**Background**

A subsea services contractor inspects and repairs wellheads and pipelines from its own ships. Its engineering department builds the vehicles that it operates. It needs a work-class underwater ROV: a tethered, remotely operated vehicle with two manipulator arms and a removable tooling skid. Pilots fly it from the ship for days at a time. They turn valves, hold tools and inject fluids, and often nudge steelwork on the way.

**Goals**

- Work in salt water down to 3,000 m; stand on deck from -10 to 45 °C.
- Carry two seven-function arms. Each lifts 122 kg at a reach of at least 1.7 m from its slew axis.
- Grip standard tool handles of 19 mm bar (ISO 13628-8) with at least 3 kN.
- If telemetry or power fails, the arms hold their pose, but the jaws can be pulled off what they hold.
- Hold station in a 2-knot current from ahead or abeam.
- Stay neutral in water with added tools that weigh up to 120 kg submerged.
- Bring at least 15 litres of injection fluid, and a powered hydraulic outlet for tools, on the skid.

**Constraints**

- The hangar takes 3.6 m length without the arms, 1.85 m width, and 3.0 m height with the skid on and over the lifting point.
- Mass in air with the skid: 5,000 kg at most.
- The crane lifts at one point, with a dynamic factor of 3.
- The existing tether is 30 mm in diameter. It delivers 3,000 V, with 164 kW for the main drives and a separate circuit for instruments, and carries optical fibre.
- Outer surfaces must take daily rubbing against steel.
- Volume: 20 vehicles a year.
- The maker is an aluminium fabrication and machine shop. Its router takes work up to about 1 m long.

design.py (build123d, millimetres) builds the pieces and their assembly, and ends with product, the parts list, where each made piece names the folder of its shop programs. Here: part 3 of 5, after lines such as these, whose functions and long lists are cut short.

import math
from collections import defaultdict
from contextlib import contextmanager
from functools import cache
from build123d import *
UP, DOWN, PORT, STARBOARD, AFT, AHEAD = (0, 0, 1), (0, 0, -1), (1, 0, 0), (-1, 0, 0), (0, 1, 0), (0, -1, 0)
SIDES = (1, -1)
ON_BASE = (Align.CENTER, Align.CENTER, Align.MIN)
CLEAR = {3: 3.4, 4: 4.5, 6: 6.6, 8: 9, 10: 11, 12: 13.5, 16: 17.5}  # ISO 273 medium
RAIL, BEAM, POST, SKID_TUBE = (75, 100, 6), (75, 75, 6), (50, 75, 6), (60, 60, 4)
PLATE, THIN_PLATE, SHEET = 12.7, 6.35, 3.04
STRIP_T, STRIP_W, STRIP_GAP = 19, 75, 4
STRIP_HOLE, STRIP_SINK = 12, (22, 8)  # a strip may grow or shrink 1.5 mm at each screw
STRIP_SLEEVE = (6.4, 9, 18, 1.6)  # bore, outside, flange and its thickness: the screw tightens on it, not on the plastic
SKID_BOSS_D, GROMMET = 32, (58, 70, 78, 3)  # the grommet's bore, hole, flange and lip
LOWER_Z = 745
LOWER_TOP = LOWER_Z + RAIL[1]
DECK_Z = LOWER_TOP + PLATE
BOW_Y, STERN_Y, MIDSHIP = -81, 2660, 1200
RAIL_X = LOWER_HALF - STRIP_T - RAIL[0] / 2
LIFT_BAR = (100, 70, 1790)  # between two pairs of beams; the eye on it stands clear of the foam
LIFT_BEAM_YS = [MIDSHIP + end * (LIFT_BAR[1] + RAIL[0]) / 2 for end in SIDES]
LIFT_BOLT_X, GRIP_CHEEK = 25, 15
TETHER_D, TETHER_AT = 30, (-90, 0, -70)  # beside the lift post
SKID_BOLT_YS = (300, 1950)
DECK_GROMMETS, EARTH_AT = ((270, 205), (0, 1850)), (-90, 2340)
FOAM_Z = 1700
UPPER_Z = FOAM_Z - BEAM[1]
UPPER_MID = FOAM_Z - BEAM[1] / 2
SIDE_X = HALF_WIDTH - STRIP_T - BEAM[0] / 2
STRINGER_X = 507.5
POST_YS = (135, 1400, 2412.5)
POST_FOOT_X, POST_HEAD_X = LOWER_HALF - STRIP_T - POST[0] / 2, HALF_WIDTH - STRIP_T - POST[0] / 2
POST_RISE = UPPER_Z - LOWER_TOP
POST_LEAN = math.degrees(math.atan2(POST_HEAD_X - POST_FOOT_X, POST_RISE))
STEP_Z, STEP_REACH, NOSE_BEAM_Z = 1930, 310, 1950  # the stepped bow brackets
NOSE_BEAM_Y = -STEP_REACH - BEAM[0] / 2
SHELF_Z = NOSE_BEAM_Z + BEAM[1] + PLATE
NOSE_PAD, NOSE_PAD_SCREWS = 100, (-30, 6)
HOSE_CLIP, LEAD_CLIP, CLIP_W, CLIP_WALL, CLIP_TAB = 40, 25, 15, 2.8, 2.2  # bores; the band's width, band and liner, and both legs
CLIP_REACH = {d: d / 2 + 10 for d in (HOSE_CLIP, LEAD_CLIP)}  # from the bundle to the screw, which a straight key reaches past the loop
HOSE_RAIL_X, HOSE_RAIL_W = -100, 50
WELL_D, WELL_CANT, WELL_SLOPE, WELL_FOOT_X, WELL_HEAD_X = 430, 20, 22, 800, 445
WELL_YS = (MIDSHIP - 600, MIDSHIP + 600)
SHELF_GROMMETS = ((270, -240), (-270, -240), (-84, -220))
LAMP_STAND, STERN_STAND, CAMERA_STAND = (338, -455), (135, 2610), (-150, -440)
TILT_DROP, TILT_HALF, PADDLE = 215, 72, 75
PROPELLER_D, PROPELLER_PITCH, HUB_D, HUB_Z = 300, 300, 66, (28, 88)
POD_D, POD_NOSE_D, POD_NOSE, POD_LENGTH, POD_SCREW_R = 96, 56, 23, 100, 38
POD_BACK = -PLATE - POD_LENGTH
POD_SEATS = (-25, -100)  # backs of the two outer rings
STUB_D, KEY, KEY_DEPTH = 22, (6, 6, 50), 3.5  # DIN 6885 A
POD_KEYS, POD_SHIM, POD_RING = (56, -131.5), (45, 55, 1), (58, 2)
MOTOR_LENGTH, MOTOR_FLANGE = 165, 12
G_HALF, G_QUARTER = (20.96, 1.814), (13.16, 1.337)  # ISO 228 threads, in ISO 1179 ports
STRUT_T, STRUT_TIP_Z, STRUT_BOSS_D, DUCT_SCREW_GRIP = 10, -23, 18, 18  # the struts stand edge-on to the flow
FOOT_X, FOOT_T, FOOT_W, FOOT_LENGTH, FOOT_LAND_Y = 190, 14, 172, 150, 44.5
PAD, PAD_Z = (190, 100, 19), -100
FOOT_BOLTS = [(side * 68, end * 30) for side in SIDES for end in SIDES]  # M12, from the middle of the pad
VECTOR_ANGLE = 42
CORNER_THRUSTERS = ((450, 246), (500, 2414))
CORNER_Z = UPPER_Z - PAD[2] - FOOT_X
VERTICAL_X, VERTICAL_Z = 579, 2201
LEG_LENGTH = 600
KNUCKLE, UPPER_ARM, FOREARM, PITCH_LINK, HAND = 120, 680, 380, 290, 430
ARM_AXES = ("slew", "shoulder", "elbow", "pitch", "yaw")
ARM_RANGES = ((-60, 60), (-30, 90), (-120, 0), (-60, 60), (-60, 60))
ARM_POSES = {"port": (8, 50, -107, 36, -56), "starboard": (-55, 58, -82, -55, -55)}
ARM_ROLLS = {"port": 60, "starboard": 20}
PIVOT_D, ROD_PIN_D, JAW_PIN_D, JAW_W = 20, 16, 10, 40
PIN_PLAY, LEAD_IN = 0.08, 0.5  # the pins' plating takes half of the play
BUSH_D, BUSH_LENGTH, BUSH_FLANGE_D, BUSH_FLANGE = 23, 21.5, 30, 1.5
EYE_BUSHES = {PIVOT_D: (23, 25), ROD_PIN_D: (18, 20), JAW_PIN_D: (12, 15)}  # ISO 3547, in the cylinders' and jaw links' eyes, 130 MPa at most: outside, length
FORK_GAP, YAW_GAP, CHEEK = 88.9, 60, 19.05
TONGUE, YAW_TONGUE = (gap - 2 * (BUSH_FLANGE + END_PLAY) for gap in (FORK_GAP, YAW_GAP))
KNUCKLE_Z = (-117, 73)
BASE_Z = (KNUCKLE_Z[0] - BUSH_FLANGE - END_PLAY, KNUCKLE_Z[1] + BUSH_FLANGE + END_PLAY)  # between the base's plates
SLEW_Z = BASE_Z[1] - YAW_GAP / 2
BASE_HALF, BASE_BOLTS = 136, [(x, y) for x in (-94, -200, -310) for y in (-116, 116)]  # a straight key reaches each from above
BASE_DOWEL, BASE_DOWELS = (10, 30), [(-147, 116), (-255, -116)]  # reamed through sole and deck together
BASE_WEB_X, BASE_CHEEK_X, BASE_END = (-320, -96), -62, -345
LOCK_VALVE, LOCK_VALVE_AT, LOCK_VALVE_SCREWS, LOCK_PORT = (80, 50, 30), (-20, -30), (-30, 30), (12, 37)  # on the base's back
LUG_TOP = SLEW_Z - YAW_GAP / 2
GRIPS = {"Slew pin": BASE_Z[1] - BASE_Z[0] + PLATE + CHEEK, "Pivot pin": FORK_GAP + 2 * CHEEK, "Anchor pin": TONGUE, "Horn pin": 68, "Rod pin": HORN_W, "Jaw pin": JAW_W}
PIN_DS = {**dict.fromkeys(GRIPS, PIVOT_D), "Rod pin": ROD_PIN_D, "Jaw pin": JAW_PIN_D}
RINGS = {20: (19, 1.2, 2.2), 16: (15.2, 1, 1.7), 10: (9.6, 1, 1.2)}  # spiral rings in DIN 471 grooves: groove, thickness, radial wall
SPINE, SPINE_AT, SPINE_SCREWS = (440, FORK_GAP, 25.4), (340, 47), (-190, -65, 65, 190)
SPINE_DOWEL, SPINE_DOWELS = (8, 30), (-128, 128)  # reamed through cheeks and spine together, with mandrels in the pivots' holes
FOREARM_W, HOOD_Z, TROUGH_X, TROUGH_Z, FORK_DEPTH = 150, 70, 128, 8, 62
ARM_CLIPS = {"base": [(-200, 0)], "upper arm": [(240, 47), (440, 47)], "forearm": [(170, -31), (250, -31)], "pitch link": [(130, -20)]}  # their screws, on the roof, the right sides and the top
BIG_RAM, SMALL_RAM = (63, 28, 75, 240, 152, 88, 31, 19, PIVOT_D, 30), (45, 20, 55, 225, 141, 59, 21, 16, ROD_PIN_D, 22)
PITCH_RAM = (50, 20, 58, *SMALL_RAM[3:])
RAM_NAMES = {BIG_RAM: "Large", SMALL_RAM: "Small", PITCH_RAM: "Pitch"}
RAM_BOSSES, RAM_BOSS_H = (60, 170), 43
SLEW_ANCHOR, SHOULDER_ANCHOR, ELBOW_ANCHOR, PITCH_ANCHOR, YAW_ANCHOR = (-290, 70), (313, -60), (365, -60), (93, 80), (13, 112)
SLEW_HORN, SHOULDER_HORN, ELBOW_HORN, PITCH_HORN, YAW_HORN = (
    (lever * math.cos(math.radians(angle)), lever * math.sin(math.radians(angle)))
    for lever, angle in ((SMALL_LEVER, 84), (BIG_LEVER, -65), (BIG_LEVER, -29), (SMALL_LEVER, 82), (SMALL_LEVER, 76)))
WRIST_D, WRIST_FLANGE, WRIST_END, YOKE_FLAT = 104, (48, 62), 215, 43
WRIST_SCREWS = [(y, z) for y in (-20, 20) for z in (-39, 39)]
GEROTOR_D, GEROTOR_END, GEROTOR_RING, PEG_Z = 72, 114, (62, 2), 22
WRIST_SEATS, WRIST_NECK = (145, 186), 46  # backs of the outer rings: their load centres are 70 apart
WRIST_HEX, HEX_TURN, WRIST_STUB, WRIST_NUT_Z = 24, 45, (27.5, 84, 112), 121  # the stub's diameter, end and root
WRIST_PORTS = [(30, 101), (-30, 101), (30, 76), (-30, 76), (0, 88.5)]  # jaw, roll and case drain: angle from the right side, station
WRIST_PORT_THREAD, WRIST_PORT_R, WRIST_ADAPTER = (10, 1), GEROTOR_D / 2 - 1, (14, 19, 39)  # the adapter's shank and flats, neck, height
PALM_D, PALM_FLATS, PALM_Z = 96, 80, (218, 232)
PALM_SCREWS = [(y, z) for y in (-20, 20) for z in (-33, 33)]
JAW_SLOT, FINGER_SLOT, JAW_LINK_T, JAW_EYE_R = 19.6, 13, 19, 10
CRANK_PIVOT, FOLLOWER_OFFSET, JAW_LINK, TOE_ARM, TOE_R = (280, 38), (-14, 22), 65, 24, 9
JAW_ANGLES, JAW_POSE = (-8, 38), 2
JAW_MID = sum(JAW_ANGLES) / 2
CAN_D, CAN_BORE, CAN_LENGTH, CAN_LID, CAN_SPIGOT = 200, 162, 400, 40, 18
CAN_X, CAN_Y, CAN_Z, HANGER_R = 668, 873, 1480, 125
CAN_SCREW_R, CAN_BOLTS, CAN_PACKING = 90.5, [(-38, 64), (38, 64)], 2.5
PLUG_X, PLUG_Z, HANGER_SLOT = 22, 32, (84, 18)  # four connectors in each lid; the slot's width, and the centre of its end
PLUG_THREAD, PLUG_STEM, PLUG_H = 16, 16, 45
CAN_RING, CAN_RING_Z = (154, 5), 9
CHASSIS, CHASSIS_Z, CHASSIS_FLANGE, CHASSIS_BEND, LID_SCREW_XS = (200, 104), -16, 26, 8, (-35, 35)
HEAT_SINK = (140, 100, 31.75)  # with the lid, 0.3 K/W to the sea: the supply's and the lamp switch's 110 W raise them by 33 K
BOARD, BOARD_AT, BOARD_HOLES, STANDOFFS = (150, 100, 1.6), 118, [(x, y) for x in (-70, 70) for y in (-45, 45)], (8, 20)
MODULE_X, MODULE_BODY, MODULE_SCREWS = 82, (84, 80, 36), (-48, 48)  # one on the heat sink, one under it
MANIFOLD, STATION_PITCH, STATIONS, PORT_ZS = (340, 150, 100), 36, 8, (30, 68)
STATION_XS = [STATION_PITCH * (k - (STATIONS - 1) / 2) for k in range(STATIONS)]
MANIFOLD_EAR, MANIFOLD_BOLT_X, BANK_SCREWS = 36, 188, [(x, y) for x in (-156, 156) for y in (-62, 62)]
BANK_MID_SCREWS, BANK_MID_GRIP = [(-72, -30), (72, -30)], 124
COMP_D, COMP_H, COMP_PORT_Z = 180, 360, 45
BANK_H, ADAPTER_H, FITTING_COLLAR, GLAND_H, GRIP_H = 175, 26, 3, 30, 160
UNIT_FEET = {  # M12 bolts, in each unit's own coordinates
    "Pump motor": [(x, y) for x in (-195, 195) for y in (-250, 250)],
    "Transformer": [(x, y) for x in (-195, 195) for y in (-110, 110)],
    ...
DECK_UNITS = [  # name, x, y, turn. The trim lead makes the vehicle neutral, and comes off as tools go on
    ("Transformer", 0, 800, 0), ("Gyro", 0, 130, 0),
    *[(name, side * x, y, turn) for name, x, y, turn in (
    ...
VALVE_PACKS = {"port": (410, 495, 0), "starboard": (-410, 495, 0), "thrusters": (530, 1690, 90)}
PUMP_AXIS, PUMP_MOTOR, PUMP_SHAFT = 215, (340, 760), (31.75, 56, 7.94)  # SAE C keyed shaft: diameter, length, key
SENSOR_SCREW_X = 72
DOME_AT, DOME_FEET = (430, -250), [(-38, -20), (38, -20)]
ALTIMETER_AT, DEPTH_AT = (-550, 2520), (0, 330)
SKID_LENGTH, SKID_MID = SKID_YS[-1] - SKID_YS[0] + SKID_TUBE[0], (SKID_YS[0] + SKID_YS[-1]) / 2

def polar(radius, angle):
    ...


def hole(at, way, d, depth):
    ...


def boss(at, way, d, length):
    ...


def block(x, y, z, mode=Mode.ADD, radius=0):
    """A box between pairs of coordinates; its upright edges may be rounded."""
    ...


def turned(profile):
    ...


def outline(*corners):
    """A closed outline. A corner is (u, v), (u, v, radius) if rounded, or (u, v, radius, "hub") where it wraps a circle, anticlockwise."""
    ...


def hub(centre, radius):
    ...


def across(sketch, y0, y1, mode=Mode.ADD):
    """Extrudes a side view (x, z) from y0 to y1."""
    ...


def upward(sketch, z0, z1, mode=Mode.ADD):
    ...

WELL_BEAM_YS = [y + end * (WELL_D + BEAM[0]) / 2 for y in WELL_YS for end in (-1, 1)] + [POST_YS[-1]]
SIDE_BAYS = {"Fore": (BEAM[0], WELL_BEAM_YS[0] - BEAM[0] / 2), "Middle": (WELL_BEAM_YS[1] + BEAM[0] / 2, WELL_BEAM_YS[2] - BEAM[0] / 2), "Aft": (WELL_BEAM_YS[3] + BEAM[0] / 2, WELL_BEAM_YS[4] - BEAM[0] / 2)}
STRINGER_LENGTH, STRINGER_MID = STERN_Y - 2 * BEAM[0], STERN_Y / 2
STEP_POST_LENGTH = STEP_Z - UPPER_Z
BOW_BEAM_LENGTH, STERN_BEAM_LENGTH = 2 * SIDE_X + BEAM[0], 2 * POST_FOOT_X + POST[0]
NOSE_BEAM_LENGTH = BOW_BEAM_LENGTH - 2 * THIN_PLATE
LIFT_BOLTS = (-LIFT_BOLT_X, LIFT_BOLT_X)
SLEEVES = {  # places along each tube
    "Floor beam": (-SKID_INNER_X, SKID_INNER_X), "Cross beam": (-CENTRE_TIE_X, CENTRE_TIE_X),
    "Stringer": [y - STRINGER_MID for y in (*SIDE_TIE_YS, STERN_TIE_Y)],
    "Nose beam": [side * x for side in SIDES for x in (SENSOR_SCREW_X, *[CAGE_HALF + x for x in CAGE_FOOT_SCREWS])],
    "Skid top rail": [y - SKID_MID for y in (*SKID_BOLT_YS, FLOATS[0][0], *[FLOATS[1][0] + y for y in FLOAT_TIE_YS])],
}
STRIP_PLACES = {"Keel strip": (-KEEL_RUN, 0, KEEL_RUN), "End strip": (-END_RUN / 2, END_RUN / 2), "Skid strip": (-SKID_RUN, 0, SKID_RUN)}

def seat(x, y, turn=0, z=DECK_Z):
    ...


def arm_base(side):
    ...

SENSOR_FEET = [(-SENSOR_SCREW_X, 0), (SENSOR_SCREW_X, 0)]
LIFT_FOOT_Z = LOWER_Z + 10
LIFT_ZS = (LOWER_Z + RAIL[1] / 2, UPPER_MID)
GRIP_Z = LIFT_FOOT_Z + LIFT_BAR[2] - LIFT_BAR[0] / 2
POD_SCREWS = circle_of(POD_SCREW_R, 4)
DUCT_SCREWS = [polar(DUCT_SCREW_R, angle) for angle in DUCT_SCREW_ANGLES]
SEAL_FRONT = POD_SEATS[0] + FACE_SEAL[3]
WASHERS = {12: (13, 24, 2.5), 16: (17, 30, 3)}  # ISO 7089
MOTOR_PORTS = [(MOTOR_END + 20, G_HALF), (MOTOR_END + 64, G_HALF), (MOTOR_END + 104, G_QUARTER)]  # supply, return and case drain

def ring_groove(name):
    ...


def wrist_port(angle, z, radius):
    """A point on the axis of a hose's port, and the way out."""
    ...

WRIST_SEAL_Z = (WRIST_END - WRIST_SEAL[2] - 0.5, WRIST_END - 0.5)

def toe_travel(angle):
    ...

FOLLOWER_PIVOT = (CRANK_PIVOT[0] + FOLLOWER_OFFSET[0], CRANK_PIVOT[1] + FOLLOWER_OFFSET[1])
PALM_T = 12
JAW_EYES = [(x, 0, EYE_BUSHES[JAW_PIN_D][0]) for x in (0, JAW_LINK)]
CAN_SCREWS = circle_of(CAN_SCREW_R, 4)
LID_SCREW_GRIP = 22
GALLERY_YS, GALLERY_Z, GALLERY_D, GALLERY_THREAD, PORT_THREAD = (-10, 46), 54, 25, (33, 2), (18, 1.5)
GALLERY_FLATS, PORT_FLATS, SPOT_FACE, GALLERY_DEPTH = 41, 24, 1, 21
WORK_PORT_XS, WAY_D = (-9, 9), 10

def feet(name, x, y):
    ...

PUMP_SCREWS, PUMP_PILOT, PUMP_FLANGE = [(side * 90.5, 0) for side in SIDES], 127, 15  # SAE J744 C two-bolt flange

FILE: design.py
def make_anode():
    with BuildPart() as anode:
        feet("Anode", 18, 122)
        block((-32, 32), (-80, 80), (0, 40), radius=25)
    return anode.part


def tray_unit(name, d, length):
    with BuildPart() as unit:
        feet(name, 45, 210)
        boss((0, -length / 2, d / 2 + 20), AFT, d, length)
        fillet(unit.edges().filter_by(GeomType.CIRCLE).sort_by(SortBy.RADIUS)[-2:], d / 5)
        block((-40, 40), (-100, 100), (0, 60))
    return unit.part


def make_intervention_pump():
    return tray_unit("Intervention pump", 150, 320)


def make_fluid_tank():
    return tray_unit("Fluid tank", 220, 330)


def sensor(profile):
    with BuildPart() as unit:
        with BuildSketch():
            SlotOverall(2 * SENSOR_SCREW_X + 24, 50)
        extrude(amount=8)
        turned([(0, 0), *profile, (0, profile[-1][1])])
        for at in SENSOR_FEET:
            hole((*at, 0), UP, CLEAR[8], 8)
    return unit.part


def make_sonar():
    return sensor([(45, 0), (45, 280), (38, 290), (38, 310), (55, 320), (55, 400), (40, 420)])


def make_stills_camera():
    return sensor([(60, 0), (60, 300), (54, 306), (54, 340), (30, 350)])


def make_strobe_beacon():
    return sensor([(18, 0), (18, 520), (16, 524), (16, 556), (11, 574), (4, 582)])


def make_altimeter():
    return sensor([(30, 0), (30, 150), (12, 160), (12, 190)])


def make_depth_transducer():
    return sensor([(40, 0), (40, 190), (12, 200), (12, 230)])


def make_dome_camera():
    with BuildPart() as camera:
        block((-50, 50), (-32, 45), (0, 8), radius=8)
        boss((0, 20, 0), UP, 50, 100)
        boss((0, 20, 100), UP, 90, 120)
        with Locations((0, 20, 220)):
            Sphere(40)
        for at in DOME_FEET:
            hole((*at, 0), UP, CLEAR[8], 8)
    return camera.part


SIDE_BOSS = 66  # from a lamp's or camera's axis to its mounting face


def side_mounted(profile):
    """Looks along z; its M8 boss faces -x."""
    with BuildPart() as unit:
        turned(profile)
        boss((0, 0, 0), STARBOARD, 30, SIDE_BOSS)
        hole((-SIDE_BOSS, 0, 0), PORT, 8, 16)
    return unit.part


LAMP_FACE, LAMP_BACK, CAMERA_BACK = 44, 75, 135


def make_lamp():
    return side_mounted([(0, -LAMP_BACK), (12, -LAMP_BACK), (12, -50), (32, -45), (40, 0), (54, 22), (54, 52), (47, 52), (47, LAMP_FACE), (0, LAMP_FACE)])


def make_lamp_glass():
    with BuildPart() as glass:
        turned([(0, 0), (47, 0), (47, 8), (30, 13), (0, 15)])
    return glass.part


def make_camera():
    return side_mounted([(0, -CAMERA_BACK), (12, -CAMERA_BACK), (12, -110), (42, -105), (42, 35), (47, 40), (47, 68), (36, 68), (36, 61), (0, 61)])


def make_pan_drive():
    return sensor([(55, 0), (55, TILT_DROP - 80), (45, TILT_DROP - 70), (15, TILT_DROP - 70), (15, TILT_DROP - 35)])


def make_pan_head():
    with BuildPart() as head:
        block((-58, 58), (-48, 48), (-45, 69.5), radius=20)
        hole((0, 0, 69.5), DOWN, 30.1, 35)
        hole((-58, 0, 0), PORT, 30.1, 116)
    return head.part


def make_tilt_shaft():
    with BuildPart() as shaft:
        boss((-TILT_HALF, 0, 0), PORT, 30, 2 * TILT_HALF)
        for side in SIDES:
            with BuildSketch(Plane.YZ.offset(side * (TILT_HALF - PLATE))):
                with Locations((0, -PADDLE / 2)):
                    SlotCenterToCenter(PADDLE, 44, rotation=90)
            extrude(amount=side * PLATE)
        hole((-TILT_HALF, 0, -PADDLE), PORT, CLEAR[8], 2 * TILT_HALF)
    return shaft.part


def make_tether_grip():
    """A clevis on the lift post, with the lifting eye and the tether's gland and bend restrictor."""
    half, gap = LIFT_BAR[0] / 2, LIFT_BAR[1] / 2
    with BuildPart() as grip:
        block((-half, half), (-gap - GRIP_CHEEK, gap + GRIP_CHEEK), (-35, 75), radius=5)
        block((-half, half), (-gap, gap), (-35, half + 2), Mode.SUBTRACT)
        across(outline((-half, 75), (half, 75), hub((0, GRIP_H - 30), half)), -25, 25)
        hole((0, -25, GRIP_H - 30), AFT, 45, 50)  # for a 17 t shackle
        block((TETHER_AT[0], 0), (-25, 25), (half + 2, 75))
        with Locations(TETHER_AT):
            Cone(34, 21, GRIP_H, align=ON_BASE)
        hole(TETHER_AT, UP, TETHER_D + 0.5, GRIP_H)
        for x in LIFT_BOLTS:
            hole((x, -half, 0), AFT, CLEAR[16], 2 * half)
    return grip.part


def make_grommet():
    bore, groove, flange, lip = (*[d / 2 for d in GROMMET[:3]], GROMMET[3])
    with BuildPart() as ring:
        turned([(bore, lip), (flange, lip), (flange, 0), (groove, 0), (groove, -PLATE), (flange, -PLATE), (flange, -PLATE - lip), (bore, -PLATE - lip)])
    return ring.part


def make_earth_lug():
    with BuildPart() as lug:
        upward(outline(hub((0, 0), 8), (18, -4.5), (18, 4.5)), 0, 2)
        boss((16, 0, 4.5), PORT, 9, 18)
        hole((0, 0, 0), UP, 8.4, 2)
    return lug.part


def make_bulkhead_plug():
    with BuildPart() as plug:
        boss((0, 0, 0), DOWN, PLUG_THREAD, PLUG_STEM)
        with BuildSketch():
            RegularPolygon(14, 6)
        extrude(amount=16)
        boss((0, 0, 0), UP, 24, PLUG_H)
    return plug.part


def make_can_module():
    length, width, height = MODULE_BODY
    with BuildPart() as module:
        block((-54, 54), (-width / 2, width / 2), (0, 3), radius=3)
        block((-length / 2, length / 2), (-width / 2, width / 2), (0, height), radius=3)
        for x in MODULE_SCREWS:
            hole((x, 0, 0), UP, CLEAR[3], 3)
    return module.part


# ---------------------------------------------------------------- standard parts

def make_cap_screw(d, length):
    head, key = {3: (5.5, 2.5), 6: (10, 5), 8: (13, 6), 10: (16, 8), 12: (18, 10)}[d]
    with BuildPart() as screw:
        boss((0, 0, 0), DOWN, d, length)
        boss((0, 0, 0), UP, head, d)
        with BuildSketch(Plane.XY.offset(d)):
            RegularPolygon(key / 2, 6, major_radius=False)
        extrude(amount=-0.55 * d, mode=Mode.SUBTRACT)
    return screw.part


def make_flange_bolt(d, length):
    flats, head, flange, edge = {12: (16, 11.5, 26.6, 1.8), 16: (21, 14.4, 35, 2.4)}[d]  # DIN 6921
    with BuildPart() as bolt:
        turned([(0, -length), (d / 2 - 1, -length), (d / 2, 1 - length), (d / 2, 0), (flange / 2, 0), (flange / 2, edge), (flats / 2 - 1, 2.3 * edge), (0, 2.3 * edge)])
        with BuildSketch():
            RegularPolygon(flats / 2, 6, major_radius=False)
        extrude(amount=head)
    return bolt.part


def make_strip_screw():
    with BuildPart() as screw:
        turned([(0, -20), (3, -20), (3, 0), (5.25, 0), (5.25, 0.6), (4.2, 2.1), (2.7, 3.3), (0, 3.3)])
        with BuildSketch(Plane.XY.offset(3.3)):
            RegularPolygon(2, 6, major_radius=False)
        extrude(amount=-2.1, mode=Mode.SUBTRACT)
    return screw.part


def make_strip_sleeve():
    (bore, outside, flange, thick), foot = STRIP_SLEEVE, STRIP_SINK[1] - STRIP_T
    with BuildPart() as sleeve:
        turned([(bore / 2, foot), (outside / 2, foot), (outside / 2, 0), (flange / 2, 0), (flange / 2, thick), (bore / 2, thick)])
    return sleeve.part


def make_nut(dome=False):
    with BuildPart() as nut:
        with BuildSketch():
            RegularPolygon(12, 6, major_radius=False)
        extrude(amount=12.8 if dome else 14.8)
        turned([(0, 12), (11.4, 12), (11.4, 20.6), (9.9, 26.3), (5.7, 30.5), (0, 32)] if dome else [(0, 12), (11.3, 12), (11.3, 17.5), (9.6, 19.6), (0, 19.6)])
        hole((0, 0, 0), UP, 16, 19.6)
    return nut.part


def make_ring(bore, outside, length):
    """A washer, shim or spacer."""
    with BuildPart() as ring:
        turned([(bore / 2, 0), (outside / 2, 0), (outside / 2, length), (bore / 2, length)])
    return ring.part


def make_rod(d, length):
    with BuildPart() as rod:
        boss((0, 0, 0), DOWN, d, length)
    return rod.part


def make_key():
    with BuildPart() as key:
        with BuildSketch(Plane.YZ):
            SlotOverall(KEY[2], KEY[0], rotation=90)
        extrude(amount=KEY[1])
    return key.part


def make_retaining_ring(d):
    # Two flat turns, wound into the groove: no lugs for a hose or line to catch on. Drawn as a plain ring
    groove, thick, wall = RINGS[d]
    return make_ring(groove, groove + 2 * wall, thick)


def make_bush():
    with BuildPart() as bush:
        boss((0, 0, BUSH_FLANGE), DOWN, BUSH_D, BUSH_LENGTH)
        chamfer(bush.edges().filter_by(GeomType.CIRCLE).sort_by(Axis.Z)[0], 0.6, 0.6 * math.tan(math.radians(20)), reference=bush.faces().filter_by(GeomType.CYLINDER)[0])
        boss((0, 0, 0), UP, BUSH_FLANGE_D, BUSH_FLANGE)
        chamfer(bush.faces().sort_by(Axis.Z)[-1].edges(), LEAD_IN)  # it leads the link into its fork
        hole((0, 0, BUSH_FLANGE), DOWN, PIVOT_D, BUSH_LENGTH)
    return bush.part


def make_eye_bush(pin):
    outside, length = EYE_BUSHES[pin]
    lead = 1 if pin == PIVOT_D else 0.6
    with BuildPart() as bush:
        Cylinder(outside / 2, length, align=ON_BASE)
        chamfer(bush.edges().filter_by(GeomType.CIRCLE), lead, lead * math.tan(math.radians(20)), reference=bush.faces().filter_by(GeomType.CYLINDER)[0])
        hole((0, 0, 0), UP, pin, length)
        chamfer(bush.edges().filter_by(GeomType.CIRCLE).filter_by(lambda edge: abs(edge.radius - pin / 2) < 0.01), 0.1 * (outside - pin))
        with Locations((0, -outside / 2, 0)):
            Box(0.1 + 0.008 * outside, outside, 3 * length, mode=Mode.SUBTRACT)  # the joint
    return bush.part


def make_dowel(d, length):
    with BuildPart() as dowel:
        boss((0, 0, 0), UP, d, length)
        chamfer(dowel.edges().filter_by(GeomType.CIRCLE), LEAD_IN)
    return dowel.part


def make_clip(d):
    """The origin is under its screw, and x runs to the loop. Band and liner are drawn as one"""
    reach, r = CLIP_REACH[d], d / 2 + CLIP_WALL
    with BuildPart() as clip:
        with BuildSketch(Plane.XZ):
            with Locations((reach, r)):
                Circle(r)
                Circle(d / 2, mode=Mode.SUBTRACT)
            with Locations((-CLIP_W / 2, 0)):
                Rectangle(reach + CLIP_W / 2, CLIP_TAB, align=Align.MIN)
        extrude(amount=CLIP_W / 2, both=True)
        hole((0, 0, 0), UP, 6.4, CLIP_TAB)
    return clip.part


def make_bearing_cup(bearing):
    _, outside, _, width = bearing
    r = outside / 2
    with BuildPart() as cup:
        turned([(r - 4.8, 0), (r - 0.6, 0), (r, 0.6), (r, width), (r - 4.8 + 0.287 * width, width)])
    return cup.part


def make_bearing_cone(bearing):
    bore, outside, total, width = bearing
    r, race = bore / 2, outside / 2 - 4.84
    with BuildPart() as cone:
        turned([(r, 0), (r + 3, 0), (r + 3, 1.5), (race + 0.287 * 1.5, 1.5), (race + 0.287 * width, width), (r + 4.5, total - 2), (r + 4.5, total), (r + 0.6, total), (r, total - 0.6)])
    return cone.part


def make_lip_seal(seal):
    r, outer, w = seal[0] / 2, seal[1] / 2, seal[2]
    with BuildPart() as ring:
        turned([(r + 1.5, 0), (outer, 0), (outer, w), (outer - 2, w), (outer - 2, 2), (r + 2.2, 2), (r + 2.2, w - 0.4), (r + 1.5, w - 0.4), (r, w - 2)])
    return ring.part


def make_o_ring(ring):
    with BuildPart() as cord:
        Torus((ring[0] + ring[1]) / 2, ring[1] / 2)
    return cord.part


def make_clamping_nut():
    with BuildPart() as nut:
        turned([(15, 0), (19, 0), (22.5, 2), (22.5, 7), (15, 7)])
        with PolarLocations(22.5, 4):
            Box(4, 5, 16, mode=Mode.SUBTRACT)
    return nut.part


# ---------------------------------------------------------------- places, bodies, joints and order

PLACES, BODIES = defaultdict(list), defaultdict(list, frame=[])
JOINS, JOINTS, LOOPS, DRIVES, TOOLS, MARKS = [], [], [], [], [], {}
BENCHES = [[]]  # the order of assembly, and above it the groups being built aside
FLIP = Rot(180, 0, 0)


def frame(origin, x_dir, z_dir=UP):
    return Plane(origin, x_dir, z_dir).location


def point(place, *at):
    return list((place * Pos(*at) if at else place).position)


def heading(place, way=UP):
    return [round(v, 12) for v in (place * Pos(way)).position - place.position]


def copy_of(name, place, body="frame", **joins):
    PLACES[name].append(place)
    copy = f"{name}-{len(PLACES[name])}"
    BODIES[body].append(copy)
    JOINS.extend([copy, other, kind] for kind, others in joins.items() for other in others)
    return copy


def step(copies, way, travel, **words):
    BENCHES[-1].append({"put": copies, "from": list(way), "travel": travel, **words})


def steer(copy, *path):
    BENCHES[-1].append({"put": [copy], "path": list(path)})


def wind_in(copy):
    BENCHES[-1].append({"put": [copy], "in_place": "wound"})


def put(name, place, way=UP, travel=150, body="frame", **joins):
    copy = copy_of(name, place, body, **joins)
    step([copy], way, travel)
    return copy


@contextmanager
def group(name, way=UP, travel=150, path=None):
    BENCHES.append([])
    yield
    steps = BENCHES.pop()
    BENCHES[-1].append({"group": name, "steps": steps})
    steer(f"@{name}", *path) if path else step([f"@{name}"], way, travel)


def fasten(name, face, points, body="frame", travel=None):
    """Screws or nuts at points of a face, driven in against its z. Every screw gets thread lock, which also keeps the sea out of its thread."""
    length = int(tail) if (tail := name.rpartition("x")[2]).isdigit() else 40
    step([copy_of(name, face * Pos(*at), body) for at in points], heading(face), travel or length + 2)


def joint(name, kind, on, moves, place, way, span=None):
    JOINTS.append({"name": name, "type": kind, "on": on, "moves": moves, "at": point(place), "axis": heading(place, way), **({"range": list(span)} if span else {})})


def drive(name, by, rated, peak, speed, brake=False):
    DRIVES.append({"joint": name, "by": by, "rated": rated, "peak": peak, "speed": speed, "brake": brake})


def side_name(side):
    return "port" if side > 0 else "starboard"

def thruster_places():
    places = {}
    across_keel, along_keel = polar(1, 90 - VECTOR_ANGLE)
    lean, upright = polar(1, 90 - WELL_CANT)
    for side in SIDES:
        for end, sense, (x, y), well in zip(("fore", "aft"), (-1, 1), CORNER_THRUSTERS, WELL_YS):
            places[f"{side_name(side)} {end} corner"] = frame((side * x, y, CORNER_Z), UP, (-side * across_keel, sense * along_keel, 0))
            places[f"{side_name(side)} {end} vertical"] = frame((side * VERTICAL_X, well, VERTICAL_Z), (-side * upright, 0, -lean), (side * lean, 0, -upright))
    return places


THRUSTERS = thruster_places()
STRIPS = []  # name and place of each rub strip
CAPPED = {"Nose beam": ("Nose cap", NOSE_BEAM_LENGTH), "Stern beam": ("Beam cap", STERN_BEAM_LENGTH), "Skid rail": ("Skid cap", SKID_LENGTH), "Skid top rail": ("Skid cap", SKID_LENGTH)}


def tube(name, place, way=UP, strip_name=None, width=BEAM[0], weld=()):
    if strip_name:
        STRIPS.extend((strip_name, place * Pos(x, -(width + STRIP_T) / 2, 0)) for x in STRIP_PLACES.get(strip_name, [0]))
    copy = put(name, place, way, 150, weld=weld)
    kind = {"Floor beam": "Skid boss", "Skid top rail": "Skid sleeve", "Nose beam": "Tapped boss"}.get(name, "Beam sleeve")
    for x in SLEEVES.get(name, ()):
        put(kind, place * Pos(x, 0, 0), heading(place), 110, weld=[copy])
    if name in CAPPED:
        cap, length = CAPPED[name]
        for end in SIDES:
            put(cap, place * frame((end * length / 2, 0, 0), UP, (end, 0, 0)), heading(place, (end, 0, 0)), 20, weld=[copy])
    return copy


def weld_frame():
    """TIG fillet welds throughout; each pair of lift beams is welded against a gauge of the post's thickness."""
    z, middle = LOWER_Z + RAIL[1] / 2, (BOW_Y + STERN_Y) / 2
    keels = {1: tube("Keel rail", frame((RAIL_X, middle, z), AFT), UP, "Keel strip")}
    floors = [tube("End beam", frame((0, y, z), way), UP, "End strip", weld=[keels[1]]) for y, way in ((BOW_Y + RAIL[0] / 2, PORT), (STERN_Y - RAIL[0] / 2, STARBOARD))]
    floors += [tube(name, Pos(0, y, z), weld=[keels[1]]) for name, y in (*[("Floor beam", y) for y in SKID_BOLT_YS], *[("Lift beam", y) for y in LIFT_BEAM_YS])]
    keels[-1] = tube("Keel rail", frame((-RAIL_X, middle, z), AHEAD), STARBOARD, "Keel strip", weld=floors)
    put("Deck", Pos(0, 0, LOWER_TOP), weld=[*keels.values(), *[beam for beam in floors if "Lift" not in beam]])
    stringers, stern_posts, fore_posts, fore_rails, aft_outriggers = {}, [], {}, {}, {}
    for side in SIDES:
        run, lean, mid_z = (0, side, 0), polar(1, 90 - side * POST_LEAN), LOWER_TOP + POST_RISE / 2
        posts = [tube("Post", frame((side * (POST_FOOT_X + POST_HEAD_X) / 2, y, mid_z), (lean[0], 0, lean[1]), (0, -side, 0)), UP, "Post strip", POST[0], [keels[side]]) for y in POST_YS]
        fore_posts[side] = posts[0]
        put("Gusset", frame((side * (POST_FOOT_X + 8) - THIN_PLATE / 2, POST_YS[0] + POST[1] / 2, LOWER_TOP), AFT, PORT), AFT, weld=[keels[side], posts[0]])
        stern_posts.append(tube("Stern post", frame((side * POST_FOOT_X, STERN_Y - POST[1] / 2, mid_z), UP, (0, -side, 0)), weld=[keels[side]]))
        rails = {bay: frame((side * SIDE_X, sum(ends) / 2, UPPER_MID), run) for bay, ends in SIDE_BAYS.items()}
        outriggers = [Pos(side * (STRINGER_X + SIDE_X + BEAM[0]) / 2, y, UPPER_MID) for y in WELL_BEAM_YS]
        fore_rails[side] = tube("Fore rail", rails["Fore"], UP, "Fore strip", weld=posts[:1])
        middle_rail = tube("Middle rail", rails["Middle"], UP, "Middle strip", weld=posts[1:2])
        aft_outriggers[side] = tube("Outrigger", outriggers[4], weld=posts[2:])
        aft_rail = tube("Aft rail", rails["Aft"], UP, "Aft strip", weld=[aft_outriggers[side]])
        beams = [tube("Outrigger", at, weld=[rail]) for at, rail in zip(outriggers, (fore_rails[side], middle_rail, middle_rail, aft_rail))]
        stringers[side] = tube("Stringer", frame((side * STRINGER_X, STRINGER_MID, UPPER_MID), AFT), weld=[*beams, aft_outriggers[side]])
        for y, sense, beam in ((CAN_Y - CAN_LID, -1, beams[1]), (CAN_Y + CAN_LENGTH + CAN_LID + CAN_PACKING, 1, middle_rail)):
            put("Can hanger", frame((side * CAN_X, y + (sense + side) * PLATE / 2, CAN_Z), (side, 0, 0), (0, -side, 0)), DOWN, weld=[beam])
    bow = tube("Bow beam", Pos(0, BEAM[0] / 2, UPPER_MID), weld=[*stringers.values(), *fore_rails.values()])
    stern = tube("Stern beam", Pos(0, STERN_Y - BEAM[0] / 2, UPPER_MID), weld=[*stringers.values(), *stern_posts])
    crossing = [tube(name, Pos(0, y, UPPER_MID), weld=stringers.values()) for name, ys in (("Cross beam", WELL_YS), ("Upper lift beam", LIFT_BEAM_YS)) for y in ys]
    put("Hose rail", Pos(HOSE_RAIL_X, 0, UPPER_Z), weld=crossing[1:3])
    for name, at in THRUSTERS.items():
        side = math.copysign(1, at.position.X)
        carriers = [stringers[side]] + [aft_outriggers[side]] * name.endswith("aft corner")
        if name.endswith("vertical"):
            leg = at * Pos(FOOT_X + PAD[2] + POST[0] / 2, 0, 0)
            foot = (leg.position.Z - FOAM_Z) / math.cos(math.radians(WELL_CANT))
            MARKS[f"{name} leg"] = leg * frame((0, 0, foot - LEG_LENGTH / 2), DOWN, AFT)
            carriers = [tube("Thruster leg", MARKS[f"{name} leg"], weld=carriers)]
        put("Thruster pad", at * frame((FOOT_X, 0, PAD_Z), AFT, PORT), heading(at, STARBOARD), 450, weld=carriers)
    brows = []
    for side in SIDES:
        post = tube("Step post", frame((side * SIDE_X, -BEAM[0] / 2, UPPER_Z + STEP_POST_LENGTH / 2), UP, (0, -side, 0)), AHEAD, "Step strip", weld=[bow])
        brows.append(tube("Brow rail", frame((side * SIDE_X, -STEP_REACH / 2, STEP_Z + BEAM[1] / 2), (0, side, 0)), UP, "Brow strip", weld=[post]))
        put("Gusset", frame((side * (SIDE_X + 20) - THIN_PLATE / 2, -BEAM[0], STEP_Z), AHEAD, PORT), AHEAD, weld=[post, brows[-1]])
        put("Gusset", frame((side * SIDE_X - THIN_PLATE / 2, POST_YS[0] - POST[1] / 2, UPPER_Z), AHEAD, PORT), AHEAD, weld=[fore_posts[side], bow])
        STRIPS.append(("Nose pad", frame((side * (BOW_BEAM_LENGTH + STRIP_T) / 2, NOSE_BEAM_Y, NOSE_BEAM_Z + NOSE_PAD / 2), UP, (0, -side, 0))))
    nose = tube("Nose beam", Pos(0, NOSE_BEAM_Y, NOSE_BEAM_Z + BEAM[1] / 2), AHEAD, weld=brows)
    shelf = put("Shelf", Pos(0, 0, SHELF_Z - PLATE), weld=[nose])
    for stand, hanging in STANDS.values():
        put("Lamp stand", stand, DOWN if hanging else UP, weld=[stern if hanging else shelf])


STANDS = {  # each stand's x runs away from its root, and its units sit on the face z = 0
    **{f"{side_name(side)} bow": (frame((side * LAMP_STAND[0], LAMP_STAND[1], SHELF_Z), UP, (-side, 0, 0)), False) for side in SIDES},
    **{f"{side_name(side)} stern": (frame((side * STERN_STAND[0], STERN_STAND[1], UPPER_Z), DOWN, (side, 0, 0)), True) for side in SIDES},
    "centre": (frame((*CAMERA_STAND, SHELF_Z), UP, STARBOARD), False),
}


USED_STATIONS = {"port": range(1, 8), "starboard": range(7), "thrusters": range(8), "tool": (0, 7)}


def bolt_down(name, place):
    fasten("Flange bolt M12x25", place * Pos(0, 0, PLATE), UNIT_FEET[name], travel=COMP_H + 100 if name == "Compensator" else None)


def valve_pack(name, place, way):
    face = place * frame((0, SPOT_FACE - MANIFOLD[1] / 2, 0), PORT, AHEAD)
    with group(f"{name} valve pack", way, 900):
        put("Valve manifold", place)
        top = place * Pos(0, 0, MANIFOLD[2])
        put("Valve bank", top)
        fasten("Cap screw M12x30", top * Pos(0, 0, 12), BANK_SCREWS)
        fasten("Cap screw M8x140", top * Pos(0, 0, BANK_MID_GRIP), BANK_MID_SCREWS, travel=180)
        for fitting, used in (("Thruster hose adapter" if name == "thrusters" else "Hose adapter", True), ("Port plug", False)):
            if ports := [(x + dx, z) for k, x in enumerate(STATION_XS) if (k in USED_STATIONS[name]) == used for z, dx in zip(PORT_ZS, WORK_PORT_XS)]:
                fasten(fitting, face, ports)
    bolt_down("Valve manifold", place)
    for end in SIDES:
        face = place * frame((end * MANIFOLD[0] / 2, 0, GALLERY_Z), UP, (end, 0, 0))
        fasten("Gallery plug" if end > 0 and name == "tool" else "Gallery adapter", face, [(0, -end * y) for y in GALLERY_YS], travel=20)
    MARKS[f"{name} pack"] = place


def fit_sensor(name, place, way=UP, travel=150):
    copy = put(name, place, way, travel)
    fasten("Cap screw M8x20", place * Pos(0, 0, 8), SENSOR_FEET)
    return copy


def bolt_to_post(name, z, grip):
    for way in (AHEAD, AFT):
        fasten(name, frame((0, MIDSHIP + way[1] * (LIFT_BAR[1] / 2 + grip), z), PORT, way), [(x, 0) for x in LIFT_BOLTS])


def fit_deck():
    put("Lift post", Pos(0, MIDSHIP, LIFT_FOOT_Z), UP, 1000)
    for z in LIFT_ZS:
        bolt_to_post("Flange bolt M16x100", z, BEAM[0])
    put("Tether grip", Pos(0, MIDSHIP, GRIP_Z))
    bolt_to_post("Flange bolt M16x40", GRIP_Z, GRIP_CHEEK)
    fit_sensor("Depth transducer", seat(*DEPTH_AT), AHEAD, 600)
    fit_sensor("Altimeter", seat(*ALTIMETER_AT), AFT, 400)
    for name, x, y, turn in DECK_UNITS:
        place = seat(x, y, turn)
        if name == "Pump motor":
            with group(f"{side_name(x)} power unit", AFT, 1400):
                flange, shaft = place * Pos(0, -PUMP_MOTOR[1] / 2, PUMP_AXIS), f"{side_name(x)} pump shaft"
                motor = [copy_of(name, place), copy_of("Pump motor rotor", flange, shaft)]
                step(motor, UP, 150)
                step([copy_of("Pump", flange), copy_of("Pump rotor", flange, shaft)], AHEAD, 150)
                joint(f"{side_name(x)} pump", "hinge", "frame", shaft, flange, AFT)
                drive(f"{side_name(x)} pump", motor, 440, 880, 10680)  # 82 kW at 1,780 rpm, of which the pump's limiter takes 74
                fasten("Flange bolt M16x40", flange * frame((0, -PUMP_FLANGE, 0), PORT, AHEAD), PUMP_SCREWS)
        else:
            put(name, place, {"Gyro": AHEAD, "Termination box": AFT}.get(name, (math.copysign(1, x), 0, 0)), 1100 if name == "Transformer" else 600)
        bolt_down(name, place)
    for name, where in VALVE_PACKS.items():
        valve_pack(name, seat(*where), (math.copysign(1, where[0]), 0, 0))
    for places, z in ((DECK_GROMMETS, DECK_Z), (SHELF_GROMMETS, SHELF_Z)):
        step([copy_of("Grommet", seat(*at, 0, z)) for at in places], UP, 20)
    put("Earth lug", seat(*EARTH_AT, 180), UP, 20)
    fasten("Cap screw M8x12", seat(*EARTH_AT) * Pos(0, 0, 2), [(0, 0)])


CAN_MODULES = {1: ("Controller", "Multiplexer"), -1: ("Power supply", "Lamp switch")}  # upper and lower
CONNECTORS = {  # kind, can (1 port), lid (1 aft), column (1 outboard), row (1 upper)
    "120 V in": ("Power", -1, -1, 1, 1), "starboard link": ("Power", -1, -1, -1, 1), "bow lamps": ("Bulkhead", -1, -1, -1, -1), "stern lamps": ("Bulkhead", -1, -1, 1, -1),
    "bow sensors": ("Bulkhead", 1, -1, 1, 1), "port link": ("Power", 1, -1, -1, 1), "fibre": ("Fibre", 1, -1, -1, -1), "cameras": ("Bulkhead", 1, -1, 1, -1),
    "starboard sensors": ("Bulkhead", -1, 1, 1, 1), "starboard boards": ("Power", -1, 1, -1, 1), "tool valves": ("Bulkhead", -1, 1, -1, -1), "starboard valves": ("Bulkhead", -1, 1, 1, -1),
    "port sensors": ("Bulkhead", 1, 1, 1, 1), "port boards": ("Power", 1, 1, -1, 1), "thruster valves": ("Bulkhead", 1, 1, -1, -1), "port valves": ("Bulkhead", 1, 1, 1, -1),
}


def on_lid(connector):
    _, side, end, column, row = CONNECTORS[connector]
    return side * end * column * PLUG_X, row * PLUG_Z


def fit_heat_sink(side, lid):
    sink = MARKS[f"{side_name(side)} heat sink"] = lid * frame((0, 0, CAN_SPIGOT), UP, AFT)
    put("Heat sink", sink, heading(lid))
    fasten("Cap screw M8x160", lid * Pos(0, 0, CAN_SPIGOT + HEAT_SINK[0]), [(x, 0) for x in LID_SCREW_XS])
    for name, half in zip(CAN_MODULES[side], (sink, sink * FLIP)):
        face = half * Pos(MODULE_X, 0, HEAT_SINK[2] / 2)
        put(name, face, heading(face))
        fasten("Cap screw M3x8", face * Pos(0, 0, 3), [(x, 0) for x in MODULE_SCREWS])


def fit_chassis(side, lid):
    tray = MARKS[f"{side_name(side)} chassis"] = lid * frame((0, CHASSIS_Z, CAN_SPIGOT), UP, AFT)
    put("Chassis", tray, heading(lid))
    fasten("Cap screw M8x20", lid * Pos(0, 0, CAN_SPIGOT + THIN_PLATE), [(x, 0) for x in LID_SCREW_XS])
    card = tray * Pos(BOARD_AT, 0, 0)
    for gap in STANDOFFS:
        step([copy_of(f"Spacer {gap} mm", card * Pos(*at)) for at in BOARD_HOLES], heading(card), 20)
        put("Valve driver board", card * Pos(0, 0, gap), heading(card))
        card *= Pos(0, 0, gap + BOARD[2])
    fasten("Cap screw M3x35", card, BOARD_HOLES)


def fit_can(side):
    """Each lid carries its own electronics and is wired on the bench: no wire runs from one lid to the other."""
    can, name = frame((side * CAN_X, CAN_Y, CAN_Z), STARBOARD, AFT), f"{side_name(side)} can"
    fore, aft = can, can * Pos(0, 0, CAN_LENGTH) * Rot(0, 180, 0)
    with group(name, path=[[0, 0, -180], [side * 300, 0, 0]]):
        put("Can tube", can)
        for end, lid, fit_inside in ((-1, fore, fit_heat_sink), (1, aft, fit_chassis)):
            with group(f"can lid {len(PLACES['Can lid']) + 1}", heading(lid, DOWN), CAN_LENGTH):
                put("Can lid", lid)
                put("Can O-ring", lid * Pos(0, 0, CAN_RING_Z), heading(lid), 20)
                step([copy_of(f"{kind} plug", lid * Pos(*on_lid(connector), -CAN_LID) * FLIP) for connector, (kind, *where, _, _) in CONNECTORS.items() if where == [side, end]], heading(lid, DOWN), 40)
                fit_inside(side, lid)
            fasten("Cap screw M8x35", lid * Pos(0, 0, -LID_SCREW_GRIP) * FLIP, CAN_SCREWS)
    for lid, packing in ((fore, 0), (aft, CAN_PACKING)):
        if packing:  # washers take up the gap that lets the can in
            step([copy_of("Washer M12", lid * Pos(*at, -CAN_LID - packing)) for at in CAN_BOLTS], (side, 0, 0), 200)
        fasten("Flange bolt M12x30", lid * Pos(0, 0, -CAN_LID - packing - PLATE) * Rot(0, 180, 0), CAN_BOLTS, travel=150 if packing else None)


def fit_bearing(name, place, way, housings, fixed, turning):
    rings = [copy_of(f"{name} cup", place, fixed, press=housings), copy_of(f"{name} cone", place, turning)]
    step(rings, way, 120)
    return rings[1]


def fit_thruster(name, at, hand):
    rotor, out, back = f"{name} propeller", heading(at), heading(at, DOWN)
    key_at = lambda z: at * Pos(STUB_D / 2 - KEY_DEPTH, 0, z)
    past_pad = [heading(at, (-8, 0, 0)), heading(at, (0, 0, -700))] if name.endswith("vertical") else None
    with group(f"{name} thruster", out, 160 if name.endswith("aft corner") else 700, past_pad):
        put("Thruster spider", at)
        pod = put("Thruster pod", at, back)
        fasten("Cap screw M8x25", at, POD_SCREWS)
        cones = [fit_bearing("Shaft bearing", at * Pos(0, 0, POD_SEATS[0]) * FLIP, back, [pod], "frame", rotor)]
        shaft = put("Propeller shaft", at, back, 250, rotor, press=cones)
        JOINS.append([fit_bearing("Shaft bearing", at * Pos(0, 0, POD_SEATS[1]), back, [], "frame", rotor), shaft, "press"])
        step([copy_of("Thruster seal", at, press=[pod]), copy_of("Thruster seal bellows", at, rotor, press=[shaft])], out, 150)
        wind_in(copy_of("Seat ring", at * Pos(0, 0, SEAL_FRONT)))
        for z, way in zip(POD_KEYS, (out, back)):
            steer(copy_of("Key", key_at(z), rotor), [10 * v for v in heading(at, PORT)], [200 * v for v in way])
        put("Bearing shim", at * Pos(0, 0, POD_SEATS[1]) * FLIP, back, 80)  # chosen to leave 0.05 of end play
        with group(f"{name} motor", back, 80):
            motor = [copy_of("Thruster motor", at), copy_of("Thruster motor shaft", at, rotor)]
            step(motor, back, 60)
            put("Pod O-ring", at * Pos(0, 0, POD_BACK - 0.375 * POD_RING[1]), out, 20)
            for z, thread in MOTOR_PORTS:
                fasten("Motor adapter" if thread is G_HALF else "Drain adapter", at * frame((POD_D / 2, 0, z), UP, PORT), [(0, 0)])
        fasten("Cap screw M8x25", at * Pos(0, 0, POD_BACK - MOTOR_FLANGE) * FLIP, POD_SCREWS, travel=MOTOR_LENGTH + 20)
        put("Right-hand propeller" if hand > 0 else "Left-hand propeller", at, out, body=rotor)
        put("Washer M16", at * Pos(0, 0, HUB_Z[1]), out, 30, rotor)
        fasten("Propeller nut with thread lock", at * Pos(0, 0, HUB_Z[1] + WASHERS[16][2]), [(0, 0)], rotor)  # 50 N m: 17 kN, and 90 MPa on the shoulder
        put("Thruster duct", at, out, 200)
        fasten("Cap screw M6x40", at * Pos(0, 0, -DUCT_SCREW_GRIP) * Rot(0, 180, 0), [(-x, y) for x, y in DUCT_SCREWS])
    fasten("Flange bolt M12x30", at * frame((FOOT_X - FOOT_T, 0, PAD_Z), AFT, STARBOARD), FOOT_BOLTS, travel=400)
    joint(f"{name} thruster", "hinge", "frame", rotor, at, (0, 0, hand))
    # 32 cm3 at 207 bar, with and without its losses. At 1,500 rpm the propeller takes 68 N m, and gives 2.5 kN behind the struts
    drive(f"{name} thruster", motor, 95, 105, 9000)


def pin_axis(place, way):
    """A frame at a pivot whose z lies along its pin."""
    return place if way == UP else place * Rot(-90, 0, 0)


def fit_bushes(axis, width, link, body):
    for end in (axis, axis * FLIP):
        put("Pivot bush", end * Pos(0, 0, width / 2), heading(end), 30, body, press=[link])


def fit_pin(name, axis, body):
    start = axis * Pos(0, 0, -GRIPS[name] / 2)
    put(name, start, heading(axis, DOWN), GRIPS[name] + 10, body)
    put(f"Shim {PIN_DS[name]} mm", start * Pos(0, 0, GRIPS[name]), heading(axis), 8, body)
    wind_in(copy_of(f"Retaining ring {PIN_DS[name]} mm", start * Pos(0, 0, ring_groove(name)[0]), body))


def fit_eye_bush(pin, place, way, eye, body):
    put(f"Eye bush {pin} mm", place * Pos(0, 0, -EYE_BUSHES[pin][1] / 2), way, 50, body, press=[eye])


def fit_clips(d, faces, body="frame", travel=20):
    """faces: under each screw, with z out of the face and x toward the bundle."""
    step([copy_of(f"Clip {d} mm", face, body) for face in faces], heading(faces[0]), travel)
    step([copy_of("Cap screw M6x12", face * Pos(0, 0, CLIP_TAB), body) for face in faces], heading(faces[0]), travel)


# Area x 207 bar x lever, on the rod's side: the mean over the swing, at mid-stroke, and degrees a second.
# At the ends of its swing the shoulder still lifts 2,600 N m and the pitch 1,350, where arm and payload ask 2,450 and 880; slew and yaw keep 1,040
RAM_RATINGS = {BIG_RAM: (3600, 4400, 20), PITCH_RAM: (2100, 2700, 30), SMALL_RAM: (1600, 2100, 30)}


def fit_cylinder(name, ram, anchor, horn, on, onto, way):
    """anchor and horn are pin frames. The port blocks lie on the side of the barrel's z, the barrel's y axis being the pin."""
    run = horn.position - anchor.position
    barrel = frame(anchor.position, run, run.cross(Vector(heading(anchor))))
    size, (closed, stroke, tail, _, _, pin, _) = RAM_NAMES[ram], ram[3:]
    with group(f"{name} cylinder", heading(barrel, way), 120 if way == UP else 450):
        parts = [copy_of(f"{size} cylinder barrel", barrel, f"{name} barrel"), copy_of(f"{size} cylinder rod", barrel * Pos(run.length, 0, 0), f"{name} rod")]
        step(parts, UP, 150)
        for end in (anchor, anchor * FLIP):
            fit_eye_bush(PIVOT_D, end * Pos(0, 0, (tail - EYE_BUSHES[PIVOT_D][1]) / 2), heading(end), parts[0], f"{name} barrel")
        fit_eye_bush(pin, horn, heading(horn), parts[1], f"{name} rod")
    joint(f"{name} cylinder", "hinge", on, f"{name} barrel", anchor, UP, (-30, 30))
    joint(f"{name} stroke", "slide", f"{name} barrel", f"{name} rod", barrel, PORT, (round(closed - run.length, 2), round(closed + stroke - run.length, 2)))
    LOOPS.append({"between": [f"{name} rod", onto], "at": point(horn), "axis": heading(horn)})
    drive(name, parts, *RAM_RATINGS[ram], brake=True)  # the brake is the cylinder's pair of check valves
    MARKS[f"{name} barrel"] = barrel
    return barrel


def fit_guard(name, barrel):
    put("Cylinder guard", barrel, heading(barrel), 80, f"{name} barrel")
    fasten("Cap screw M6x12", barrel * Pos(0, 0, RAM_BOSS_H + SHEET), [(x, 0) for x in RAM_BOSSES], f"{name} barrel")


def fit_hand(arm, wrist):
    case, hand_body, ram = f"{arm} wrist", f"{arm} hand", f"{arm} jaw piston"
    hand = wrist * Rot(ARM_ROLLS[arm], 0, 0)
    fixed, turning, out, back = wrist * Rot(0, 90, 0), hand * Rot(0, 90, 0), heading(wrist, PORT), heading(wrist, STARBOARD)
    housing = put("Wrist housing", fixed, body=case)
    front_seat = fixed * Pos(0, 0, WRIST_SEATS[1])
    put("Wrist bearing cup", front_seat, out, 120, case, press=[housing])
    with group(f"{arm} wrist shaft", out, 160):  # as it goes in, a split ring laid behind its flange presses the seal home
        shaft = put("Wrist shaft", turning, body=hand_body)
        put("Wrist seal", fixed * Pos(0, 0, WRIST_SEAL_Z[1]) * FLIP, back, 150, case, press=[housing])  # its lip faces the oil, which the reservoir holds above the sea
        put("Wrist bearing cone", front_seat, back, 150, hand_body, press=[shaft])  # with the shaft's flange on the anvil
    JOINS.append([fit_bearing("Shaft bearing", fixed * Pos(0, 0, WRIST_SEATS[0]) * FLIP, back, [housing], case, hand_body), shaft, "press"])
    put("Bearing nut with thread lock", turning * Pos(0, 0, WRIST_NUT_Z), back, 80, hand_body)
    with group(f"{arm} wrist motor", back, 60):
        motor = [copy_of("Wrist motor", fixed, case), copy_of("Wrist motor rotor", turning, hand_body)]
        step(motor, back, 60)
        put("Wrist O-ring", fixed * Pos(0, 0, GEROTOR_END - 0.375 * GEROTOR_RING[1]), out, 20, case)
    with group(f"{arm} wrist yoke", back):
        fit_bushes(wrist, YAW_TONGUE, put("Wrist yoke", wrist, body=case), case)
    fasten("Cap screw M8x30", fixed * Pos(0, 0, WRIST_FLANGE[0]) * FLIP, [(z, y) for y, z in WRIST_SCREWS], case)
    for where in WRIST_PORTS:
        at, way = wrist_port(*where, WRIST_PORT_R)
        fasten("Wrist adapter", fixed * frame(at, UP, way), [(0, 0)], case)
    notch = hand * Pos(CRANK_PIVOT[0] + toe_travel(JAW_POSE), 0, 0)
    cylinder = [copy_of("Jaw cylinder", turning * Pos(0, 0, PALM_Z[1]), hand_body), copy_of("Jaw cylinder rod", notch, ram)]
    step(cylinder, out, 70)
    put("Jaw crosshead", notch, out, 20, ram)  # on thread lock
    put("Palm", hand, out, 100, hand_body)
    fasten("Cap screw M8x25", turning * Pos(0, 0, PALM_Z[1] + PALM_T), [(z, y) for y, z in PALM_SCREWS], hand_body)
    for k, half in enumerate((hand, hand * FLIP), 1):
        crank, follower, finger = (f"{arm} {name} {k}" for name in ("crank", "follower", "finger"))
        pivots = [half * Pos(*at) for at in (CRANK_PIVOT, FOLLOWER_PIVOT)]
        tips = [at * Pos(*polar(JAW_LINK, JAW_POSE)) for at in pivots]
        for name, body, at in zip(("Jaw crank", "Jaw follower"), (crank, follower), pivots):
            with group(body, heading(half, AFT), 70):
                link = put(name, at * Rot(0, 0, JAW_POSE) * Pos(0, 0, -JAW_LINK_T / 2), body=body)
                for x, _, _ in JAW_EYES:
                    fit_eye_bush(JAW_PIN_D, at * Pos(*polar(x, JAW_POSE)), heading(at), link, body)
            joint(body, "hinge", hand_body, body, at, UP, [angle - JAW_POSE for angle in JAW_ANGLES])
        tip = put("Jaw finger", tips[0], out, 60, finger)
        for places, body in ((pivots, hand_body), (tips, finger)):
            for at in places:
                fit_pin("Jaw pin", at, body)
        joint(finger, "hinge", crank, finger, tips[0], UP, [JAW_POSE - angle for angle in JAW_ANGLES[::-1]])
        LOOPS.append({"between": [finger, follower], "at": point(tips[1]), "axis": heading(half)})
        toe = pivots[0] * Pos(*polar(TOE_ARM, JAW_POSE - JAW_MID - 90))
        LOOPS.append({"between": [ram, crank], "type": "slot", "at": point(toe), "axis": heading(half), "along": heading(half, AFT)})
    joint(f"{arm} roll", "hinge", case, hand_body, fixed, UP)
    drive(f"{arm} roll", motor, 170, 203, 210, brake=True)  # the brake is the lock valve on the base
    joint(f"{arm} jaw", "slide", hand_body, ram, notch, PORT, [round(toe_travel(angle) - toe_travel(JAW_POSE), 2) for angle in JAW_ANGLES])
    drive(f"{arm} jaw", cylinder, 21800, 26000, 10)  # 40 and 16 mm at 207 bar: 4.0 kN at each finger
    TOOLS.append({"on": tip, "at": point(hand, HAND - 30, 0, 0), "payload_kg": 122})
    MARKS[hand_body] = hand

def fit_arm(side):
    arm, base = side_name(side), arm_base(side)
    slew, shoulder, elbow, pitch, yaw = ARM_POSES[arm]
    knuckle = base * Rot(0, 0, slew)
    upper = knuckle * Pos(KNUCKLE, 0, 0) * Rot(0, -shoulder, 0)
    fore = upper * Pos(UPPER_ARM, 0, 0) * Rot(0, -elbow, 0)
    link = fore * Pos(FOREARM, 0, 0) * Rot(0, -pitch, 0)
    wrist = link * Pos(PITCH_LINK, 0, 0) * Rot(0, 0, yaw)
    bodies = ["frame"] + [f"{arm} {name}" for name in ("knuckle", "upper arm", "forearm", "pitch link", "wrist")]
    MARKS.update({f"{arm} base": base, **dict(zip(bodies[1:], (knuckle, upper, fore, link, wrist)))})
    for k, (at, way) in enumerate(zip((knuckle, upper, fore, link, wrist), (UP, AHEAD, AHEAD, AHEAD, UP))):
        joint(f"{arm} {ARM_AXES[k]}", "hinge", bodies[k], bodies[k + 1], at, way, [limit - ARM_POSES[arm][k] for limit in ARM_RANGES[k]])
    level = lambda place, at, flip=False: pin_axis(place * Pos(at[0], 0, at[1]), AFT) * Rot(180 * flip, 0, 0)
    step([copy_of("Dowel 10x30", base * Pos(*at, BASE_Z[0] - CHEEK - 12), press=["Deck-1"]) for at in BASE_DOWELS], UP, 30)
    with group(f"{arm} arm", path=[[0, 0, 25], [0, -500, 0]]):
        sole = put("Base sole", base * Pos(0, 0, BASE_Z[0] - CHEEK))
        web = put("Base web", base * Pos(0, PLATE / 2, 0) * Rot(90, 0, 0), weld=[sole])
        back = put("Base back", base * frame((BASE_WEB_X[0] - PLATE, 0, 0), AFT, PORT), weld=[sole, web])
        rib = put("Base rib", base * frame((BASE_WEB_X[1], 0, 0), AFT, PORT), weld=[sole, web])
        put("Base lug", base * Pos(0, 0, LUG_TOP - PLATE), heading(base, AFT), weld=[web, back])
        cheeks = [put("Base cheek", base * frame((BASE_CHEEK_X - s * CHEEK / 2, 0, 0), (0, s, 0), (s, 0, 0)), weld=[sole]) for s in SIDES]
        put("Base roof", base * Pos(0, 0, BASE_Z[1]), weld=[web, back, rib, *cheeks])
        valve = MARKS[f"{arm} lock valve"] = base * frame((BASE_WEB_X[0] - PLATE, *LOCK_VALVE_AT), AHEAD, STARBOARD)
        put("Roll lock valve", valve, heading(valve), 30)
        fasten("Cap screw M8x20", valve * Pos(0, 0, 8), [(x, 0) for x in LOCK_VALVE_SCREWS], travel=50)
        middle = knuckle * Pos(0, 0, sum(KNUCKLE_Z) / 2)
        with group(bodies[1], heading(base, PORT)):
            piece = put("Knuckle", knuckle, body=bodies[1])
            fit_bushes(middle, KNUCKLE_Z[1] - KNUCKLE_Z[0], piece, bodies[1])
            fit_bushes(level(upper, (0, 0)), TONGUE, piece, bodies[1])
        fit_pin("Slew pin", middle * Pos(0, 0, (PLATE - CHEEK) / 2) * FLIP, "frame")
        anchor, horn = base * Pos(*SLEW_ANCHOR, SLEW_Z) * FLIP, knuckle * Pos(*SLEW_HORN, SLEW_Z) * FLIP
        fit_cylinder(f"{arm} slew", SMALL_RAM, anchor, horn, "frame", bodies[1], (-1, 0, 0.06))
        fit_pin("Anchor pin", anchor, "frame")
        fit_pin("Rod pin", horn, bodies[1])
        anchor, horn = level(upper, SHOULDER_ANCHOR), level(knuckle * Pos(KNUCKLE, 0, 0), SHOULDER_HORN)
        fit_cylinder(f"{arm} shoulder", BIG_RAM, anchor, horn, bodies[2], bodies[1], UP)
        fit_pin("Horn pin", horn, bodies[1])
        with group(bodies[2], heading(upper, PORT), 450):
            spine = put("Upper arm spine", upper * Pos(SPINE_AT[0], 0, SPINE_AT[1]), body=bodies[2])
            for s, name in ((1, "Upper arm left"), (-1, "Upper arm right")):
                face = upper * frame((0, s * FORK_GAP / 2, 0), PORT, (0, s, 0))
                step([copy_of("Dowel 8x30", face * Pos(SPINE_AT[0] + x, -s * SPINE_AT[1], -SPINE_DOWEL[1] / 2), bodies[2], press=[spine]) for x in SPINE_DOWELS], heading(face), 30)
                put(name, face, heading(face), 50, bodies[2])
                fasten("Cap screw M10x30", face * Pos(0, 0, CHEEK - 8), [(SPINE_AT[0] + x, -s * SPINE_AT[1]) for x in SPINE_SCREWS], bodies[2])
        fit_pin("Pivot pin", level(upper, (0, 0), True), bodies[2])
        fit_pin("Pivot pin", level(upper, SHOULDER_ANCHOR, side > 0), bodies[2])
        with group(bodies[3], heading(upper, PORT), 450):
            fit_bushes(level(fore, (0, 0)), TONGUE, put("Forearm", fore, body=bodies[3]), bodies[3])
            anchor, horn = level(upper, ELBOW_ANCHOR, True), level(fore, ELBOW_HORN, True)
            fit_cylinder(f"{arm} elbow", BIG_RAM, anchor, horn, bodies[2], bodies[3], STARBOARD)
            fit_pin("Horn pin", horn, bodies[3])
        fit_pin("Pivot pin", level(fore, (0, 0), side > 0), bodies[2])
        fit_pin("Pivot pin", level(upper, ELBOW_ANCHOR, side > 0), bodies[2])
        with group(bodies[4], heading(fore, PORT)):
            fit_bushes(level(link, (0, 0)), TONGUE, put("Pitch link", link, body=bodies[4]), bodies[4])
        fit_pin("Pivot pin", level(link, (0, 0)), bodies[3])
        anchor, horn = level(fore, PITCH_ANCHOR), level(link, PITCH_HORN)
        barrel = fit_cylinder(f"{arm} pitch", PITCH_RAM, anchor, horn, bodies[3], bodies[4], UP)
        fit_pin("Anchor pin", anchor, bodies[3])
        fit_pin("Rod pin", horn, bodies[4])
        fit_guard(f"{arm} pitch", barrel)
        with group(bodies[5], heading(link, PORT)):
            fit_hand(arm, wrist)
        fit_pin("Anchor pin", wrist * FLIP, bodies[4])
        anchor, horn = link * Pos(*YAW_ANCHOR) * FLIP, wrist * Pos(*YAW_HORN) * FLIP
        barrel = fit_cylinder(f"{arm} yaw", SMALL_RAM, anchor, horn, bodies[4], bodies[5], UP)
        fit_pin("Anchor pin", anchor, bodies[4])
        fit_pin("Rod pin", horn, bodies[5])
        fit_guard(f"{arm} yaw", barrel)
    for at in BASE_BOLTS:
        fasten("Cap screw M12x30", base * Pos(0, 0, BASE_Z[0]), [at], travel=300)
    fit_clips(HOSE_CLIP, [base * frame((*at, BASE_Z[1] + PLATE), AHEAD) for at in ARM_CLIPS["base"]])
    fit_clips(HOSE_CLIP, [upper * frame((x, -GRIPS["Pivot pin"] / 2, z), DOWN, AHEAD) for x, z in ARM_CLIPS["upper arm"]], bodies[2])
    fit_clips(LEAD_CLIP, [fore * frame((x, -FOREARM_W / 2, z), UP, AHEAD) for x, z in ARM_CLIPS["forearm"]], bodies[3])
    fit_clips(LEAD_CLIP, [link * frame((*at, TONGUE / 2), AHEAD) for at in ARM_CLIPS["pitch link"]], bodies[4])
